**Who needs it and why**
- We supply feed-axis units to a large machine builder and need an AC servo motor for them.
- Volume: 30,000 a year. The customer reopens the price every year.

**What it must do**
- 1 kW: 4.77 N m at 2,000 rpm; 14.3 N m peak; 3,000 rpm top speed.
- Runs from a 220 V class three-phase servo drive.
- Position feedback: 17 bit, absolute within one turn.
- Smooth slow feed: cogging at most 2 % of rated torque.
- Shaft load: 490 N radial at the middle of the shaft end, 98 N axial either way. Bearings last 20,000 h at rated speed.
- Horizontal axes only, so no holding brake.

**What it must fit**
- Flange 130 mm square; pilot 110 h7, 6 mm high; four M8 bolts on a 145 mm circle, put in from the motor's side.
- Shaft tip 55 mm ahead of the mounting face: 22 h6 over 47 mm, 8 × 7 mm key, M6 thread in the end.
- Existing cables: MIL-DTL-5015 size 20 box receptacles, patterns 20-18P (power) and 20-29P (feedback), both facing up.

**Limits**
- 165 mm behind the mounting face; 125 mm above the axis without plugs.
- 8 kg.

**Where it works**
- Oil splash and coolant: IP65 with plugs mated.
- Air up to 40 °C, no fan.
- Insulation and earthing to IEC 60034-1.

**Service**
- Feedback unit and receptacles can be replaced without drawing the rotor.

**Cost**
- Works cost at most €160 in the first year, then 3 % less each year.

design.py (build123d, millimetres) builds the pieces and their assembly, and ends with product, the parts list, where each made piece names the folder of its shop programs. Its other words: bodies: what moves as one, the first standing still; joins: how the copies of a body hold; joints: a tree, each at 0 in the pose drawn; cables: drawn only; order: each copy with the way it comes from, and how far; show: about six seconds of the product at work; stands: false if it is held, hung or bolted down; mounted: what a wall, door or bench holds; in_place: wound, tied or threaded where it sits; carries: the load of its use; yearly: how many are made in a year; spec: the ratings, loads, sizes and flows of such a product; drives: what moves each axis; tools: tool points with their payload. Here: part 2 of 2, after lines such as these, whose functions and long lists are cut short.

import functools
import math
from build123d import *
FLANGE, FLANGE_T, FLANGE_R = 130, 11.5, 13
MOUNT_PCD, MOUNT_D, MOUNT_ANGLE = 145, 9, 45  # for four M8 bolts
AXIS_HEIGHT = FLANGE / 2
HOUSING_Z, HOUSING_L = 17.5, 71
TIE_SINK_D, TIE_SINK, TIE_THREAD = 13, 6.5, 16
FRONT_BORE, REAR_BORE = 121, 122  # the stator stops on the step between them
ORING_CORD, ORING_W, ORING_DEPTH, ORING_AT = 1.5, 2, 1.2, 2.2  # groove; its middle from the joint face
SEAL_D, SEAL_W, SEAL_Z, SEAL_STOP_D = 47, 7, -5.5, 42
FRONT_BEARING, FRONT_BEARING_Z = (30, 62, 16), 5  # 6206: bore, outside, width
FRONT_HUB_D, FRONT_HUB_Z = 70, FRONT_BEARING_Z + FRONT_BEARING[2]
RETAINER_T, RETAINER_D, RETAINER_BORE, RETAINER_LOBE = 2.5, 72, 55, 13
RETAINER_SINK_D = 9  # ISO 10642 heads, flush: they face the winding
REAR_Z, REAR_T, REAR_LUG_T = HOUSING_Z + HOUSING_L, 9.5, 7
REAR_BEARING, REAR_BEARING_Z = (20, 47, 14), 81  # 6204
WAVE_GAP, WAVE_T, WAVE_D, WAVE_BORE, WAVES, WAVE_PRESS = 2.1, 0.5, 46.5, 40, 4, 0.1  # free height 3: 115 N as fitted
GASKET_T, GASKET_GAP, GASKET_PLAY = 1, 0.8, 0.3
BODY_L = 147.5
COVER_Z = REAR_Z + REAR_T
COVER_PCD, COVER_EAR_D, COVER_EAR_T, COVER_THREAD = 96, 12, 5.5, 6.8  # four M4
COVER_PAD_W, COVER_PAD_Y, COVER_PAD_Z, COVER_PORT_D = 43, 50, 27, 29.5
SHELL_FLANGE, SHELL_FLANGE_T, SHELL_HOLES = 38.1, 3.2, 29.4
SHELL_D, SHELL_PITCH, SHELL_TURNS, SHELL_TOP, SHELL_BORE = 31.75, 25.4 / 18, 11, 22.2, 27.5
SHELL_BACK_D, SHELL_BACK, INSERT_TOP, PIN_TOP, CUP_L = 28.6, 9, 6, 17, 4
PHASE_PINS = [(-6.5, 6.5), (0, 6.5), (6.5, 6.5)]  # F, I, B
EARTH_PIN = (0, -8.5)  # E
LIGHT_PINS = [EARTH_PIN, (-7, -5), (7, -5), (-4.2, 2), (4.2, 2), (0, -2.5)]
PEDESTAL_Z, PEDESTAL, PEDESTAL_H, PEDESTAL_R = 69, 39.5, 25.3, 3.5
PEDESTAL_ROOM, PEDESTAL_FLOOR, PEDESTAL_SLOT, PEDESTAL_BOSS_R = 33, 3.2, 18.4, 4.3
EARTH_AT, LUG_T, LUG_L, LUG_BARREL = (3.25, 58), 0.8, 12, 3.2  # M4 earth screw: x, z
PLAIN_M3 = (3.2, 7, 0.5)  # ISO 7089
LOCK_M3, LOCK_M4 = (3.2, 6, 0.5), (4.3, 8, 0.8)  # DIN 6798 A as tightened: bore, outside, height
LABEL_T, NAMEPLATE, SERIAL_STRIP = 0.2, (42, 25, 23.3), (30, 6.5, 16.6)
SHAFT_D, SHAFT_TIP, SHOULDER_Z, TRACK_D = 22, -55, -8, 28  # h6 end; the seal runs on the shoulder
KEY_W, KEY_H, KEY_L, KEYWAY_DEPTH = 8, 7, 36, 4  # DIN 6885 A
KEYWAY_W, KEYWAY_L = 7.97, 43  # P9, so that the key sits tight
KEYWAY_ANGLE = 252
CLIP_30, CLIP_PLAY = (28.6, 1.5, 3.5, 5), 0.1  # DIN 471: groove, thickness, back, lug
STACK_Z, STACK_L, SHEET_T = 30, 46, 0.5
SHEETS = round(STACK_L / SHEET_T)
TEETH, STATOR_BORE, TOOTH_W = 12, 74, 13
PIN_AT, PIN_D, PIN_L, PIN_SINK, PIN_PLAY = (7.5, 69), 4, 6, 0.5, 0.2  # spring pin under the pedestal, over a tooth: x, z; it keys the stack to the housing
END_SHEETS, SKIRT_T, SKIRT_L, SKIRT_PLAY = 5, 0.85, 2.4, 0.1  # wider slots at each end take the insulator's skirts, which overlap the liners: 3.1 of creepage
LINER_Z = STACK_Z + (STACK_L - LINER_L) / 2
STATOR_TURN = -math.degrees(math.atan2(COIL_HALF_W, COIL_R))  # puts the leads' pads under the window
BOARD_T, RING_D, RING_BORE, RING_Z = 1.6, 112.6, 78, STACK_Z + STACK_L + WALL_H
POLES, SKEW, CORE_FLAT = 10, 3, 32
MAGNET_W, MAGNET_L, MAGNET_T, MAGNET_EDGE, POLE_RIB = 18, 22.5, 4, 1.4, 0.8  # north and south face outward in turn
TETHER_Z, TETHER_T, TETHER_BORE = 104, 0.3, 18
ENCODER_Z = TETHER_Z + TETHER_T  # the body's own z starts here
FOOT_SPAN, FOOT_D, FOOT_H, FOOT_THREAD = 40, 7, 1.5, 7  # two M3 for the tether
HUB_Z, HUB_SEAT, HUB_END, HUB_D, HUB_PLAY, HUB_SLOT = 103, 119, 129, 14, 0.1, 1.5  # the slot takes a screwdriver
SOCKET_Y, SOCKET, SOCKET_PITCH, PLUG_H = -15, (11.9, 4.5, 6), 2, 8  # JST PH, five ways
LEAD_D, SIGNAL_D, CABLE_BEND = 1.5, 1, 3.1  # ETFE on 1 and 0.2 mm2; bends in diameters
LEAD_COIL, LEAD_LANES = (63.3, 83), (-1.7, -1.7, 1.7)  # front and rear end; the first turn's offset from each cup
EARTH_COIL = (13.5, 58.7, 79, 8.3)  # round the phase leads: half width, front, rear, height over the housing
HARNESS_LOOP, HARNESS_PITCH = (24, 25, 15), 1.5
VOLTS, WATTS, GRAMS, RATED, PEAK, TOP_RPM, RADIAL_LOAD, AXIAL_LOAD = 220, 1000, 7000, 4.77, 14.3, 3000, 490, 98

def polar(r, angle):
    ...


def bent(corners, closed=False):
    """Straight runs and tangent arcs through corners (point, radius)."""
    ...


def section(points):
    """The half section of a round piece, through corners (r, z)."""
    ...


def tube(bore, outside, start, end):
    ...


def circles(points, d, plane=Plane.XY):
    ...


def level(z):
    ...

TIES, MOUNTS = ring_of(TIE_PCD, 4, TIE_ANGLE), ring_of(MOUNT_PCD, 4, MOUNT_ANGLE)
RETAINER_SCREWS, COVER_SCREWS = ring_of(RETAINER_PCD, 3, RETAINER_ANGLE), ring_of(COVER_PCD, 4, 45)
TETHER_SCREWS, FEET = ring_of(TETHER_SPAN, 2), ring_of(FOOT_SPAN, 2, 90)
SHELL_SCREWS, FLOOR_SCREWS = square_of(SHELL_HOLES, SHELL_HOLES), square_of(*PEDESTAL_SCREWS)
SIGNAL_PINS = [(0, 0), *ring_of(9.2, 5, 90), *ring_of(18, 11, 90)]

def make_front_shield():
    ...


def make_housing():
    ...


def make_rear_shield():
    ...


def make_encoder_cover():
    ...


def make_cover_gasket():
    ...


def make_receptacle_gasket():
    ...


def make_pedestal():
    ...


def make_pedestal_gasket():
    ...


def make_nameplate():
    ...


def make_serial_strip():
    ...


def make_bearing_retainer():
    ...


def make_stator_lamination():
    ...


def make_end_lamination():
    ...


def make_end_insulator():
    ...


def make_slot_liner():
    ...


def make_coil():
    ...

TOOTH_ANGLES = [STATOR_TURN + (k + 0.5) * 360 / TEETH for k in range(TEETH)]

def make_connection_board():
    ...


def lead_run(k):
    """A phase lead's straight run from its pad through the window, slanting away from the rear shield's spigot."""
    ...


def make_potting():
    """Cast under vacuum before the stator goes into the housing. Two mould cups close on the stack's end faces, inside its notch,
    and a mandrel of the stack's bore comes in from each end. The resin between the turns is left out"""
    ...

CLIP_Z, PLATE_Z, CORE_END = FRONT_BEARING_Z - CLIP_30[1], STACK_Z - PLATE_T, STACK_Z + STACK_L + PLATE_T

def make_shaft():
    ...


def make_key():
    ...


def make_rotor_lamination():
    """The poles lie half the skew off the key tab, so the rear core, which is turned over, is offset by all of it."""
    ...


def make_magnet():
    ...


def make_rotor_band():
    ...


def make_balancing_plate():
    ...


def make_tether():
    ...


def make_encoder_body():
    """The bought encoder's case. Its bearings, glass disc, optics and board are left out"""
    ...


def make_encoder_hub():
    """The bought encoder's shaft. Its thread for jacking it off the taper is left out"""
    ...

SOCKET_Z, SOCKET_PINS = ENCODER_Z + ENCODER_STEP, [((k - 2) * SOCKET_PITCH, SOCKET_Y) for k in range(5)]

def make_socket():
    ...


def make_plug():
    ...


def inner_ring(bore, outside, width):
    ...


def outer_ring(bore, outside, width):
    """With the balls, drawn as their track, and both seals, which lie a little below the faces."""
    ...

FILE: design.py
def make_lip_seal():
    """DIN 3760 A 28 x 47 x 7, its spring side at z = 0."""
    r, lip = SEAL_D / 2 + 0.1, TRACK_D / 2
    with BuildPart() as seal:
        revolve(section([(r - 0.5, 0), (r, 0.8), (r, SEAL_W, 0.4), (lip + 1, SEAL_W), (lip + 0.8, 4), (lip - 0.2, 1.8), (lip + 0.8, 0.5), (lip + 2.4, 0.5),
                         (lip + 2.4, 1.1), (lip + 1.7, 1.3), (lip + 1.7, 3), (lip + 2.4, 3.5), (lip + 2.4, SEAL_W - 1.6, 0.6), (r - 2.2, SEAL_W - 1.6, 0.6),
                         (r - 2.2, 0)]), Axis.Z)
    return seal.part


def torus(d, cord):
    with BuildPart() as ring:
        Torus(d / 2, cord / 2)
    return ring.part


def make_wave_washer():
    """Drawn a tenth into the ring and the pocket's floor, on which it presses."""
    rise = (WAVE_GAP + 2 * WAVE_PRESS - WAVE_T) / 2
    rims = [Edge.make_spline([(*polar(d / 2, a), rise * (1 + math.cos(math.radians(WAVES * a)))) for a in range(0, 360, 9)], periodic=True)
            for d in (WAVE_BORE, WAVE_D)]
    with BuildPart() as washer:
        add(Solid.extrude(Face.make_surface_from_curves(*rims), Vector(0, 0, WAVE_T)))
    return washer.part


def circlip(groove, thickness, back, lug):
    r = groove / 2
    with BuildPart() as clip:
        with BuildSketch():
            with Locations((0, -back / 4)):
                Circle(r + 0.75 * back)
            with Locations((0, r + lug / 2 - 0.9)):
                RectangleRounded(2.2 * lug, lug + 0.6, lug / 3)
            Circle(r, mode=Mode.SUBTRACT)
            Rectangle(1, groove, align=(Align.CENTER, Align.MIN), mode=Mode.SUBTRACT)
            add(circles([(side * 0.62 * lug, r + 0.35 * lug) for side in (-1, 1)], 0.4 * lug), mode=Mode.SUBTRACT)
        extrude(amount=thickness)
    return clip.part


def shell_flange():
    with BuildSketch() as sketch:
        RectangleRounded(SHELL_FLANGE, SHELL_FLANGE, 3.5)
        add(circles(SHELL_SCREWS, 3.2), mode=Mode.SUBTRACT)
    return sketch.sketch


def receptacle(pins):
    """Shell and insert, for pins ((x, y), diameter). The coupling thread is drawn as rings"""
    crest, root = SHELL_D / 2, SHELL_D / 2 - 0.55 * SHELL_PITCH
    first = SHELL_TOP - 0.3 - SHELL_TURNS * SHELL_PITCH
    thread = [(r, first + (k + at) * SHELL_PITCH) for k in range(SHELL_TURNS) for r, at in ((root, 0.1), (crest, 0.45), (crest, 0.55), (root, 0.9))]
    with BuildPart() as shell:
        extrude(shell_flange(), SHELL_FLANGE_T)
        revolve(section([(0, -SHELL_BACK), (SHELL_BACK_D / 2, -SHELL_BACK), (SHELL_BACK_D / 2, 1), (root, 1), *thread, (root, SHELL_TOP),
                         (SHELL_BORE / 2 + 0.3, SHELL_TOP), (SHELL_BORE / 2, SHELL_TOP - 0.3), (SHELL_BORE / 2, INSERT_TOP), (0, INSERT_TOP)]), Axis.Z)
        with Locations((0, -SHELL_BORE / 2, INSERT_TOP)):
            Box(2.2, 2.6, SHELL_TOP - INSERT_TOP - 2, align=(Align.CENTER, Align.CENTER, Align.MIN))  # polarising key
        for at, d in pins:
            extrude(circles([at], d, level(-SHELL_BACK)), SHELL_BACK + INSERT_TOP, mode=Mode.SUBTRACT)
    return shell.part


def contact(d):
    """A pin with its solder cup."""
    r, cup, end = d / 2, d / 2 + 0.5, -SHELL_BACK - CUP_L
    with BuildPart() as pin:
        revolve(section([(0, end), (cup, end), (cup, -SHELL_BACK), (r, -SHELL_BACK), (r, PIN_TOP, 0.9 * r), (0, PIN_TOP)]), Axis.Z)
    return pin.part


def make_stator_pin():
    """ISO 8752 as driven in, from z = 0 down; its slit lies along the motor."""
    r = PIN_D / 2 + 0.02
    with BuildPart() as pin:
        revolve(section([(r - 0.8, 0), (r, 0), (r, 0.4 - PIN_L), (r - 0.2, -PIN_L), (r - 0.8, -PIN_L)]), Axis.Z)
        Box(0.5, PIN_D, PIN_L, align=(Align.CENTER, Align.MIN, Align.MAX), mode=Mode.SUBTRACT)
    return pin.part


def make_earth_lug():
    with BuildPart() as lug:
        with BuildSketch():
            Circle(4)
            Rectangle(2.6, LUG_L - 4, align=(Align.CENTER, Align.MIN))
            Circle(4.3 / 2, mode=Mode.SUBTRACT)
        extrude(amount=LUG_T)
        extrude(circles([(0, LUG_BARREL / 2)], LUG_BARREL, Plane.XZ.offset(-LUG_L)), 5)
    return lug.part


def washer(bore, d, thickness):
    with BuildPart() as ring:
        revolve(tube(bore, d, 0, thickness), Axis.Z)
    return ring.part


# head diameter, height, hexagon socket or cross recess
HEADS = {"ISO4762": {3: (5.5, 3, 2.5), 4: (7, 4, 3), 6: (10, 6, 5)},
         "ISO7045": {3: (5.6, 2.4, 3), 4: (8, 3.1, 4.3)}}


@functools.cache
def screw(standard, d, length):
    head, high, drive = HEADS[standard][d]
    r, tip = head / 2, 0.12 * d
    top = {"ISO4762": [(r, 0.9 * high), (0.9 * r, high)], "ISO7045": [(r, 0.6 * high, 0.3 * high), (0.58 * r, high)]}[standard]
    with BuildPart() as body:
        revolve(section([(0, -length), (d / 2 - tip, -length), (d / 2, tip - length), (d / 2, 0), (r, 0), *top, (0, high)]), Axis.Z)
        with BuildSketch(level(high)):
            if standard == "ISO7045":
                Rectangle(drive, 0.2 * d)
                Rectangle(0.2 * d, drive)
            else:
                RegularPolygon(drive / 2, 6, major_radius=False)
        extrude(amount=-0.55 * high, mode=Mode.SUBTRACT)
    return body.part


def sunk_screw(d, length, head):
    tip = 0.1 * d
    with BuildPart() as body:
        revolve(section([(0, -length), (d / 2 - tip, -length), (d / 2, tip - length), (d / 2, (d - head) / 2), (head / 2, 0), (0, 0)]), Axis.Z)
        with BuildSketch():
            RegularPolygon(2.5 / 2, 6, major_radius=False)
        extrude(amount=-1.5, mode=Mode.SUBTRACT)
    return body.part


# ======== Places

MOTOR = Plane((0, 0, AXIS_HEIGHT), x_dir=(-1, 0, 0), z_dir=(0, 1, 0)).location
SQUEEZE = (GASKET_T - GASKET_GAP) / 2
ON_HOUSING = Pos(0, PEDESTAL_Z, FLANGE)
POWER, SIGNAL = ON_HOUSING * Pos(0, 0, PEDESTAL_H), Pos(0, COVER_Z + COVER_PAD_Z, AXIS_HEIGHT + COVER_PAD_Y)
EARTH = Pos(*EARTH_AT, FLANGE)
ROWS = [(STACK_Z, KEYWAY_ANGLE - SKEW / 2), (STACK_Z + STACK_L / 2, KEYWAY_ANGLE + SKEW / 2)]
MIDDLE_SHEETS = range(END_SHEETS, SHEETS - END_SHEETS)


def at(z, angle=0, xy=(0, 0), flip=False):
    """A place in the motor: turned about its axis, then z behind the mounting face."""
    return MOTOR * Rot(0, 0, angle) * Pos(*xy, z) * Rot(0, 180 * flip, 0)


if __name__ == "__main__":
    middle_sheet, end_sheet, rotor_sheet = make_stator_lamination(), make_end_lamination(), make_rotor_lamination()
    liner, coil, magnet = make_slot_liner(), make_coil(), make_magnet()
    insulator, plate, shell_gasket, heavy_pin, light_pin = make_end_insulator(), make_balancing_plate(), make_receptacle_gasket(), contact(2.4), contact(1.6)
    assembly = Compound(children=[
        at(0) * make_front_shield(),  # Front shield-1
        at(HOUSING_Z) * make_housing(),  # Housing-1
        at(REAR_Z) * make_rear_shield(),  # Rear shield-1
        *[at(TIE_SINK, xy=p, flip=True) * screw("ISO4762", 6, 25) for p in TIES],  # Flange screw
        *[at(REAR_Z + REAR_LUG_T, xy=p) * screw("ISO4762", 6, 20) for p in TIES],  # Rear screw
        at(HOUSING_Z + ORING_AT) * torus(FRONT_BORE - ORING_CORD, ORING_CORD),  # Front O-ring-1
        at(REAR_Z - ORING_AT) * torus(REAR_BORE - ORING_CORD, ORING_CORD),  # Rear O-ring-1
        at(SEAL_Z) * make_lip_seal(),  # Lip seal-1
        at(SEAL_Z + 2.15) * torus(TRACK_D + 5, 1.6),  # Seal garter-1
        at(FRONT_BEARING_Z) * outer_ring(*FRONT_BEARING),  # Front bearing outer-1
        at(FRONT_BEARING_Z) * inner_ring(*FRONT_BEARING),  # Front bearing inner-1
        at(FRONT_HUB_Z) * make_bearing_retainer(),  # Bearing retainer-1
        *[at(FRONT_HUB_Z + RETAINER_T, xy=p) * sunk_screw(4, 10, RETAINER_SINK_D) for p in RETAINER_SCREWS],  # Retainer screw
        at(REAR_BEARING_Z) * outer_ring(*REAR_BEARING),  # Rear bearing outer-1
        at(REAR_BEARING_Z) * inner_ring(*REAR_BEARING),  # Rear bearing inner-1
        at(REAR_BEARING_Z + REAR_BEARING[2] - WAVE_PRESS) * make_wave_washer(),  # Wave washer-1
        *[at(STACK_Z + k * SHEET_T, STATOR_TURN) * middle_sheet for k in MIDDLE_SHEETS],  # Stator lamination
        *[at(STACK_Z + k * SHEET_T, STATOR_TURN) * end_sheet for k in range(SHEETS) if k not in MIDDLE_SHEETS],  # End lamination
        Pos(*PIN_AT, FLANGE - PIN_SINK) * make_stator_pin(),  # Stator pin-1
        at(STACK_Z, STATOR_TURN, flip=True) * insulator,  # End insulator-1
        at(STACK_Z + STACK_L, STATOR_TURN) * insulator,  # End insulator-2
        *[at(LINER_Z, a - 180 / TEETH) * liner for a in TOOTH_ANGLES],  # Slot liner
        *[at(STACK_Z + STACK_L / 2, a) * coil for a in TOOTH_ANGLES],  # Coil
        at(RING_Z) * make_connection_board(),  # Connection board-1
        at(0) * make_potting(),  # Potting-1
        at(0, KEYWAY_ANGLE) * make_shaft(),  # Shaft-1
        at(SHAFT_TIP + KEYWAY_L - KEY_L / 2, KEYWAY_ANGLE, (SHAFT_D / 2 - KEYWAY_DEPTH, 0)) * make_key(),  # Key-1
        at(CLIP_Z) * circlip(*CLIP_30),  # Shaft circlip-1
        *[at(z, KEYWAY_ANGLE) * plate for z in (PLATE_Z, STACK_Z + STACK_L)],  # Balancing plate
        *[at(z + (k + row) * SHEET_T, KEYWAY_ANGLE + 180 * row, flip=row) * rotor_sheet for row, (z, _) in enumerate(ROWS) for k in range(SHEETS // 2)],  # Rotor lamination
        *[at(z + (STACK_L / 2 - MAGNET_L) / 2, a + k * 360 / POLES, (CORE_FLAT, 0)) * magnet for z, a in ROWS for k in range(POLES)],  # Magnet
        at(STACK_Z) * make_rotor_band(),  # Rotor band-1
        at(ENCODER_Z) * make_encoder_body(),  # Encoder body-1
        at(HUB_Z) * make_encoder_hub(),  # Encoder hub-1
        at(SOCKET_Z, xy=(0, SOCKET_Y)) * make_socket(),  # Encoder socket-1
        at(SOCKET_Z, xy=(0, SOCKET_Y)) * make_plug(),  # Encoder plug-1
        at(TETHER_Z) * make_tether(),  # Tether-1
        *[at(TETHER_Z, xy=p, flip=True) * screw("ISO7045", 3, 6) for p in FEET],  # Encoder screw
        *[at(ENCODER_Z, xy=p) * washer(*PLAIN_M3) for p in TETHER_SCREWS],  # Tether washer
        *[at(ENCODER_Z + PLAIN_M3[2], xy=p) * screw("ISO4762", 3, 8) for p in TETHER_SCREWS],  # Tether screw
        at(HUB_SEAT) * screw("ISO4762", 4, 12),  # Hub screw-1
        at(COVER_Z - SQUEEZE) * make_cover_gasket(),  # Cover gasket-1
        at(COVER_Z) * make_encoder_cover(),  # Encoder cover-1
        *[at(COVER_Z + COVER_EAR_T, xy=p) * washer(*LOCK_M4) for p in COVER_SCREWS],  # Cover washer
        *[at(COVER_Z + COVER_EAR_T + LOCK_M4[2], xy=p) * screw("ISO4762", 4, 12) for p in COVER_SCREWS],  # Cover screw
        ON_HOUSING * Pos(0, 0, -SQUEEZE) * make_pedestal_gasket(),  # Pedestal gasket-1
        ON_HOUSING * make_pedestal(),  # Pedestal-1
        *[ON_HOUSING * Pos(*p, PEDESTAL_FLOOR) * washer(*LOCK_M3) for p in FLOOR_SCREWS],  # Pedestal washer
        *[ON_HOUSING * Pos(*p, PEDESTAL_FLOOR + LOCK_M3[2]) * screw("ISO4762", 3, 8) for p in FLOOR_SCREWS],  # Pedestal screw
        EARTH * make_earth_lug(),  # Earth lug-1
        EARTH * Pos(0, 0, LUG_T) * washer(*LOCK_M4),  # Earth washer-1
        EARTH * Pos(0, 0, LUG_T + LOCK_M4[2]) * screw("ISO7045", 4, 6),  # Earth screw-1
        *[place * Pos(0, 0, -GASKET_GAP - SQUEEZE) * shell_gasket for place in (POWER, SIGNAL)],  # Receptacle gasket
        POWER * receptacle([*[(p, 2.4) for p in PHASE_PINS], *[(p, 1.6) for p in LIGHT_PINS]]),  # Power receptacle-1
        *[POWER * Pos(*p) * heavy_pin for p in PHASE_PINS],  # Phase pin
        *[POWER * Pos(*p) * light_pin for p in LIGHT_PINS],  # Power pin
        SIGNAL * receptacle([(p, 1.6) for p in SIGNAL_PINS]),  # Signal receptacle-1
        *[SIGNAL * Pos(*p) * light_pin for p in SIGNAL_PINS],  # Signal pin
        *[place * Pos(*p, SHELL_FLANGE_T) * washer(*LOCK_M3) for place in (POWER, SIGNAL) for p in SHELL_SCREWS],  # Receptacle washer
        *[place * Pos(*p, SHELL_FLANGE_T + LOCK_M3[2]) * screw("ISO7045", 3, 8) for place in (POWER, SIGNAL) for p in SHELL_SCREWS],  # Receptacle screw
        Pos(0, NAMEPLATE[2] + NAMEPLATE[1] / 2, FLANGE) * make_nameplate(),  # Nameplate-1
        Pos(0, SERIAL_STRIP[2] + SERIAL_STRIP[1] / 2, FLANGE) * make_serial_strip(),  # Serial strip-1
    ])


# ======== Product

def copies(name, count, first=1):
    return [f"{name}-{k}" for k in range(first, first + count)]


def made(folder, material, finish, **more):
    return {"folder": folder, "material": material, "finish": finish, **more}


def bought(name, material, finish, grams, **more):
    return {"bought": name, "material": material, "finish": finish, "grams": grams, **more}


def put(names, way, travel):
    return {"put": [names] if isinstance(names, str) else names, "from": way, "travel": travel}


def stacked(sheets):
    return [{"put": sheets[:1]}, *[put(sheet, REAR, 5) for sheet in sheets[1:]]]


def world(place, x, y, z=0):
    return (place * Pos(x, y, z)).position


def cable(d, colour, *corners):
    """Straight runs and bends through the corners."""
    edges = bent([(p, CABLE_BEND * d * (0 < k < len(corners) - 1)) for k, p in enumerate(corners)]).order_edges()
    stations = [(edges[0], 0), *[(e, t) for e in edges for t in ((1 / 3, 2 / 3, 1) if e.geom_type == GeomType.CIRCLE else (1,))]]
    return {"d": d, "finish": f"{colour} plastic", "through": [["frame", *([round(v, 3) for v in way] for way in (e @ t, e % t))] for e, t in stations]}


def cup(receptacle_place, pin):
    return world(receptacle_place, *pin, -SHELL_BACK - CUP_L)


def phase_lead(k, colour):
    """Up through the window, then nearly two turns of an upright coil, to its cup."""
    (start, first), end = (world(MOTOR, *p) for p in lead_run(k)), cup(POWER, PHASE_PINS[k]) - (0, 0, LEAD_D / 2)
    (front, rear), low, high = LEAD_COIL, first.Z, end.Z
    return cable(LEAD_D, colour, start, first, (first.X, front, low), (first.X, front, high), (first.X, rear, high), (end.X, rear, low),
                 (end.X, front, low), (end.X, front, high), end)


def earth_lead():
    """Up from its lug, then a level turn through and round the phase leads' coils, to its cup."""
    start, end = world(EARTH, 0, LUG_L, LUG_BARREL / 2), cup(POWER, EARTH_PIN) - (0, 0, LEAD_D / 2)
    x, front, rear, height = EARTH_COIL
    z, lane = FLANGE + height, (PHASE_PINS[0][0] + LEAD_LANES[1]) / 2
    return cable(LEAD_D, "green", start, start + (0, 4.5, 0), (start.X, rear, z), (x, rear, z), (x, front, z), (-x, front, z), (-x, start.Y + 1, z),
                 (lane, start.Y + 1, z), (lane, end.Y + 1.5, end.Z), end)


def signal_wire(k, colour):
    """From the plug down, round behind the encoder, and up to its cup."""
    start, end = world(at(SOCKET_Z + PLUG_H), *SOCKET_PINS[k]), cup(SIGNAL, USED_PINS[k])
    (x, below, above), y = HARNESS_LOOP, start.Y + 4 + k * HARNESS_PITCH
    return cable(SIGNAL_D, colour, start, Vector(start.X, y, start.Z), Vector(start.X, y, AXIS_HEIGHT - below), Vector(x, y, AXIS_HEIGHT - below),
                 Vector(x, y, AXIS_HEIGHT + above), Vector(end.X, y, AXIS_HEIGHT + above), end - (0, 0, 5), end)


FRONT, REAR, ABOVE = [0, -1, 0], [0, 1, 0], [0, 0, 1]
BLACK, BLACK_STEEL = "#1c1d20 paint", "blackened steel"
POWER_UNIT, SIGNAL_UNIT = "receptacle MS3102A20-18P, 9 pins, 500 V 23 A", "receptacle MS3102A20-29P, 17 pins"
SEAL_UNIT, FRONT_UNIT = "rotary shaft seal DIN 3760 A 28x47x7 FKM", "ball bearing 6206-2RS 30x62x16"
ENCODER_UNIT = "optical encoder, 17 bit absolute single-turn, size 48, hollow shaft 9 taper 1:10, RS-485, 5 V 0.15 A, 6000 rpm"
STATOR_SHEETS = [*copies("End lamination", END_SHEETS), *copies("Stator lamination", len(MIDDLE_SHEETS)), *copies("End lamination", END_SHEETS, END_SHEETS + 1)]
ROTOR_SHEETS = copies("Rotor lamination", SHEETS)
CORES = {"front core": ROTOR_SHEETS[:SHEETS // 2], "rear core": ROTOR_SHEETS[SHEETS // 2:]}
COILS, LINERS, MAGNETS = copies("Coil", TEETH), copies("Slot liner", TEETH), copies("Magnet", 2 * POLES)
POWER_PARTS = ["Power receptacle-1", *copies("Phase pin", len(PHASE_PINS)), *copies("Power pin", len(LIGHT_PINS))]
SIGNAL_PARTS = ["Signal receptacle-1", *copies("Signal pin", len(SIGNAL_PINS))]
USED_PINS = sorted(sorted(SIGNAL_PINS[6:], key=lambda pin: -pin[1])[:len(SOCKET_PINS)], reverse=True)  # the rearmost of the outer ring
SHAFT_END = [0, (SHAFT_TIP + SHOULDER_Z) / 2, AXIS_HEIGHT]
KEY_WAY = list(at(0, KEYWAY_ANGLE, (1, 0)).position - at(0).position)

product = {
    "name": "AC servo motor, 130 mm flange, 1 kW",
    "yearly": 30000,
    "pieces": {
        "Front shield": made("front_shield", "aluminium A380", BLACK),  # the mounting face and the pilot's rim are masked and stay bright
        "Housing": made("housing", "aluminium 6063-T6", BLACK),
        "Rear shield": made("rear_shield", "aluminium A380", BLACK),
        "Encoder cover": made("encoder_cover", "aluminium A380", BLACK),
        "Pedestal": made("pedestal", "aluminium A380", BLACK),
        "Shaft": made("shaft", "steel C45", "steel"),
        "Bearing retainer": made("bearing_retainer", "structural steel S355", "zinc steel"),
        # The laminations have a phosphate insulation, and are glued into stacks as they leave the die.
        "Stator lamination": made("stator_lamination", "electrical steel M400-50A", "phosphated steel"),
        "End lamination": made("end_lamination", "electrical steel M400-50A", "phosphated steel"),
        "Rotor lamination": made("rotor_lamination", "electrical steel M400-50A", "phosphated steel"),
        "End insulator": made("end_insulator", "PBT-GF30 V0", "#e6dcc0 plastic"),
        "Slot liner": made("slot_liner", "PET", "white plastic"),
        "Coil": made("coil", "copper", "copper", flexible=True),  # class H enamelled wire; its program is the path that the needle lays on the tooth
        "Connection board": made("connection_board", "FR4", "green plastic"),
        "Balancing plate": made("balancing_plate", "aluminium 5052-H32", "aluminium"),
        "Tether": made("tether", "stainless spring steel 301", "stainless steel"),
        "Cover gasket": made("cover_gasket", "rubber NBR", "black rubber"),
        "Pedestal gasket": made("pedestal_gasket", "rubber NBR", "black rubber"),
        "Receptacle gasket": made("receptacle_gasket", "rubber NBR", "black rubber"),
        "Nameplate": made("nameplate", "PET", "#d8d6c4 plastic"),
        "Serial strip": made("serial_strip", "PET", "#d8d6c4 plastic"),
        "Magnet": bought("sintered NdFeB N42SH magnet 18x22.5x4, bread-loaf, nickel plated", "neodymium iron boron", "nickel", 9.6),
        "Potting": bought("two-part potting epoxy, mineral filled, class F", "epoxy resin", "#5a4a36 plastic", 190),
        "Rotor band": bought("resin-impregnated glass banding tape 0.3 mm, class F", "glass fibre and epoxy resin", "#c9b77a plastic", 6),
        "Key": bought("parallel key DIN 6885 A 8x7x36", "steel C45", "steel", 15),
        "Front bearing outer": bought(FRONT_UNIT, "bearing steel 100Cr6", "steel", 140),
        "Front bearing inner": bought(FRONT_UNIT, "bearing steel 100Cr6", "steel", 60),
        "Rear bearing outer": {"bought": "BEARING 6204"},
        "Rear bearing inner": {"bought": "BEARING 6204"},
        "Encoder body": bought(ENCODER_UNIT, "aluminium", "aluminium", 65,
                               threads=[{"male": False, "d": 3, "pitch": 0.5, "from": [x, y, 0], "to": [x, y, FOOT_THREAD]} for x, y in FEET]),
        "Encoder hub": bought(ENCODER_UNIT, "stainless steel 304", "stainless steel", 22),
        "Encoder socket": bought(ENCODER_UNIT, "PA6", "white plastic", 0.3),
        "Stator pin": bought("spring pin ISO 8752 4x6", "spring steel", BLACK_STEEL, 0.4),
        "Wave washer": bought("wave spring washer 40x46.5x0.5, four waves, free height 3", "spring steel", BLACK_STEEL, 1.7, flexible=True),
        "Shaft circlip": bought("circlip DIN 471 30x1.5", "spring steel", BLACK_STEEL, 3.3, flexible=True),
        "Lip seal": bought(SEAL_UNIT, "rubber FKM", "#6e3630 rubber", 12),
        "Seal garter": bought(SEAL_UNIT, "stainless steel 304", "stainless steel", 1),
        "Front O-ring": {"bought": "ORING 118x1.5", "material": "rubber NBR"},
        "Rear O-ring": {"bought": "ORING 119x1.5", "material": "rubber NBR"},
        # Each receptacle's pins sit in an insulating insert, which is drawn as one with its shell
        "Power receptacle": bought(POWER_UNIT, "aluminium", "#262b28 paint", 36),
        "Phase pin": bought(POWER_UNIT, "brass", "silver", 1.3),
        "Power pin": bought(POWER_UNIT, "brass", "silver", 0.6),
        "Signal receptacle": bought(SIGNAL_UNIT, "aluminium", "#262b28 paint", 36),
        "Signal pin": bought(SIGNAL_UNIT, "brass", "silver", 0.6),
        "Encoder plug": bought("plug JST PHR-5 with crimp contacts, 2 A", "PA6", "white plastic", 0.3),
        "Earth lug": bought("ring terminal DIN 46234 4-1", "copper", "tin", 0.8),
        "Earth washer": bought("serrated lock washer DIN 6798 A 4.3", "spring steel", "zinc steel", 0.2),
        # These washers come captive on their screws. They bite through the paint, and bond both receptacles' shells, cover and pedestal to the earthed frame.
        "Cover washer": bought("serrated lock washer DIN 6798 A 4.3", "spring steel", BLACK_STEEL, 0.2),
        "Pedestal washer": bought("serrated lock washer DIN 6798 A 3.2", "spring steel", "zinc steel", 0.1),
        "Receptacle washer": bought("serrated lock washer DIN 6798 A 3.2", "spring steel", BLACK_STEEL, 0.1),
        "Tether washer": {"bought": "ISO7089 M3"},
        # Torques: M3 0.8, M4 2, M6 8 N m.
        # Screws without a lock washer take thread locker, which is left out
        "Earth screw": {"bought": "ISO7045 M4x6"},
        "Flange screw": {"bought": "ISO4762 M6x25", "finish": BLACK_STEEL},
        "Rear screw": {"bought": "ISO4762 M6x20", "finish": BLACK_STEEL},
        "Retainer screw": {"bought": "ISO10642 M4x10"},
        "Cover screw": {"bought": "ISO4762 M4x12", "finish": BLACK_STEEL},
        "Hub screw": {"bought": "ISO4762 M4x12"},
        "Tether screw": {"bought": "ISO4762 M3x8"},
        "Pedestal screw": {"bought": "ISO4762 M3x8"},
        "Receptacle screw": {"bought": "ISO7045 M3x8", "finish": BLACK_STEEL},
        "Encoder screw": {"bought": "ISO7045 M3x6"},
    },
    "bodies": {
        "frame": ["Housing-1"],
        "rotor": ["Shaft-1", "Key-1", "Shaft circlip-1", *copies("Balancing plate", 2), *ROTOR_SHEETS, *MAGNETS, "Rotor band-1", "Front bearing inner-1",
                  "Rear bearing inner-1", "Encoder hub-1", "Hub screw-1"],
    },
    "joins": [
        *[[a, b, "glue"] for stack in (STATOR_SHEETS, *CORES.values()) for a, b in zip(stack, stack[1:])],  # a stack is counted off by its length, to half a sheet
        *[[sheet, "Housing-1", "press"] for sheet in STATOR_SHEETS],  # shrunk into the heated housing
        ["Stator pin-1", "Housing-1", "press"],
        *[[sheet, "Shaft-1", "press"] for sheet in ROTOR_SHEETS + copies("Balancing plate", 2)],
        *[[name, ROTOR_SHEETS[k // POLES * SHEETS // 2 + SHEETS // 4], "glue"] for k, name in enumerate(MAGNETS)],
        *[["Rotor band-1", name, "glue"] for name in MAGNETS],
        *[[name, "Potting-1", "glue"] for name in [*copies("End insulator", 2), *COILS, "Connection board-1"]],  # the resin bonds as it cures
        *[[name, "Connection board-1", "solder"] for name in COILS],
        ["Key-1", "Shaft-1", "press"],
        ["Front bearing inner-1", "Shaft-1", "press"],
        ["Rear bearing inner-1", "Shaft-1", "press"],
        ["Lip seal-1", "Front shield-1", "press"],
        ["Encoder plug-1", "Encoder socket-1", "press"],  # held by its friction lock
        ["Nameplate-1", "Housing-1", "glue"],
        ["Serial strip-1", "Housing-1", "glue"],
    ],
    "joints": [{"name": "shaft", "type": "hinge", "on": "frame", "moves": "rotor", "at": [0, 0, AXIS_HEIGHT], "axis": REAR}],
    "drives": [{"joint": "shaft", "by": ["Coil-1", "Magnet-1"], "rated": RATED, "peak": PEAK, "speed": TOP_RPM * 360 / 60, "brake": False}],
    # The payload is the permitted radial load on the middle of the shaft end
    "tools": [{"on": "Shaft-1", "at": SHAFT_END, "payload_kg": round(RADIAL_LOAD / 9.81)}],
    "carries": [{"on": ["Shaft-1"], "newtons": RADIAL_LOAD}],
    "stands": False,  # in use it is bolted on by its flange
    "mounted": ["Front shield-1"],

    # Volts is the drive's class and watts the power at the shaft; IP65 holds with both plugs mated.
    "spec": {
        "size": [FLANGE, BODY_L - SHAFT_TIP, round(world(POWER, 0, 0, SHELL_TOP).Z, 1)], "grams": GRAMS, "volts": VOLTS, "watts": WATTS, "ip": 65,
        "mates": [["Front shield-1", f"PCD {MOUNT_PCD}"], ["Shaft-1", "M6"]],
        "loads": [{"on": "Shaft-1", "newtons": RADIAL_LOAD, "way": [0, 0, -1], "at": SHAFT_END},
                  {"on": "Shaft-1", "newtons": AXIAL_LOAD, "way": REAR, "at": [0, SHAFT_TIP, AXIS_HEIGHT]}, {"joint": "shaft", "newton_metres": PEAK}],
    },
    # Motor rail: three phases from the 220 V drive in its cabinet, 5.6 A rated and 16.8 A peak. Pins F, I and B of the power receptacle,
    #   the red, white and black leads, the connection board, four coils in series in each phase, the star point on the board.
    # Earth: pin E, the green lead, a ring lug under a screw of its own in the housing.
    #   The receptacles' shells are bonded to it over their bare lands and serrated washers.
    # Encoder rail: 5 V, 0.15 A at most, from the drive. Five wires join the signal receptacle to the keyed plug in the encoder's socket:
    #   5 V, ground, the RS-485 pair and the shield.
    # This version has no brake, fan or stop button. The drive holds the fuse, the current limit and the overload trip, and removes the torque.
    "cables": [
        *[phase_lead(*lead) for lead in enumerate(("red", "white", "black"))], earth_lead(),
        *[signal_wire(*wire) for wire in enumerate(("brown", "black", "blue", "yellow", "grey"))],
    ],
    "order": [
        {"group": "stator", "steps": [
            *stacked(STATOR_SHEETS), put("End insulator-1", FRONT, 10), put("End insulator-2", REAR, 10), put(LINERS, REAR, 55),
            {"put": COILS, "in_place": "wound"}, put("Connection board-1", REAR, 10), {"put": ["Potting-1"], "in_place": "poured"}]},
        *[{"group": core, "steps": stacked(sheets)} for core, sheets in CORES.items()],
        {"group": "rotor", "steps": [
            {"put": ["Shaft-1"]}, *[put(name, REAR, 90) for name in ["Balancing plate-1", "@front core", "@rear core", "Balancing plate-2"]],
            *[put(name, list(at(0, ROWS[k // POLES][1] + k * 360 / POLES, (1, 0)).position - at(0).position), 10) for k, name in enumerate(MAGNETS)],
            {"put": ["Rotor band-1"], "in_place": "wound"}, put(["Rear bearing inner-1", "Rear bearing outer-1"], REAR, 40)]},
        {"group": "front end", "steps": [
            {"put": ["Front shield-1"]}, put(["Front bearing inner-1", "Front bearing outer-1"], REAR, 25), put("Bearing retainer-1", REAR, 10),
            put(copies("Retainer screw", 3), REAR, 15), put("Front O-ring-1", REAR, 10), put("@rotor", REAR, 85),
            put("Shaft circlip-1", FRONT, 65), put(["Lip seal-1", "Seal garter-1"], FRONT, 65)]},
        {"group": "rear end", "steps": [{"put": ["Rear shield-1"]}, put("Wave washer-1", FRONT, 20), put("Rear O-ring-1", FRONT, 15)]},
        {"group": "encoder", "steps": [
            {"put": ["Encoder body-1", "Encoder hub-1", "Encoder socket-1"]}, put("Tether-1", FRONT, 10), put(copies("Encoder screw", 2), FRONT, 10)]},
        {"group": "cover", "steps": [
            {"put": ["Encoder cover-1"]}, put("Receptacle gasket-2", ABOVE, 10), put(SIGNAL_PARTS, ABOVE, 20),
            put(copies("Receptacle washer", 4, 5), ABOVE, 25), put(copies("Receptacle screw", 4, 5), ABOVE, 30)]},
        # The pin guides the stator into the hot housing by its notch. The leads lie back along the resin, and are then drawn through the window.
        {"put": ["Housing-1"]}, put("Stator pin-1", ABOVE, 10), put("@stator", REAR, 75),
        put("@front end", FRONT, 105), put(copies("Flange screw", 4), FRONT, 35),
        put("@rear end", REAR, 40), put(copies("Rear screw", 4), REAR, 25),
        # Phasing: direct current from U to V and W holds the rotor on a pole. The hub is turned by its slot until the encoder reads about zero, and
        # screwed tight; the body is trimmed in the tether's slots, and the offset that is left and the phase order are stored in the encoder.
        put("@encoder", REAR, 20), put("Hub screw-1", REAR, 25), put(copies("Tether washer", 2), REAR, 30), put(copies("Tether screw", 2), REAR, 35),
        put("Encoder plug-1", REAR, 10),
        put("Cover gasket-1", REAR, 40), put("@cover", REAR, 40), put(copies("Cover washer", 4), REAR, 50), put(copies("Cover screw", 4), REAR, 60),
        put("Earth lug-1", ABOVE, 10), put("Earth washer-1", ABOVE, 10), put("Earth screw-1", ABOVE, 10),
        put("Pedestal gasket-1", ABOVE, 10), put("Pedestal-1", ABOVE, 10), put(copies("Pedestal washer", 4), ABOVE, 25), put(copies("Pedestal screw", 4), ABOVE, 35),
        put("Receptacle gasket-1", ABOVE, 10), put(POWER_PARTS, ABOVE, 20), put(copies("Receptacle washer", 4), ABOVE, 25), put(copies("Receptacle screw", 4), ABOVE, 30),
        put("Nameplate-1", ABOVE, 10), put("Serial strip-1", ABOVE, 10), put("Key-1", KEY_WAY, 10),
    ],
    "show": [{"move": {"shaft": 90}, "seconds": 1}, {"move": {"shaft": -180}, "seconds": 1}, {"move": {"shaft": 1440}, "seconds": 3, "steady": True},
             {"move": {"shaft": 0}, "seconds": 1.5}],
}
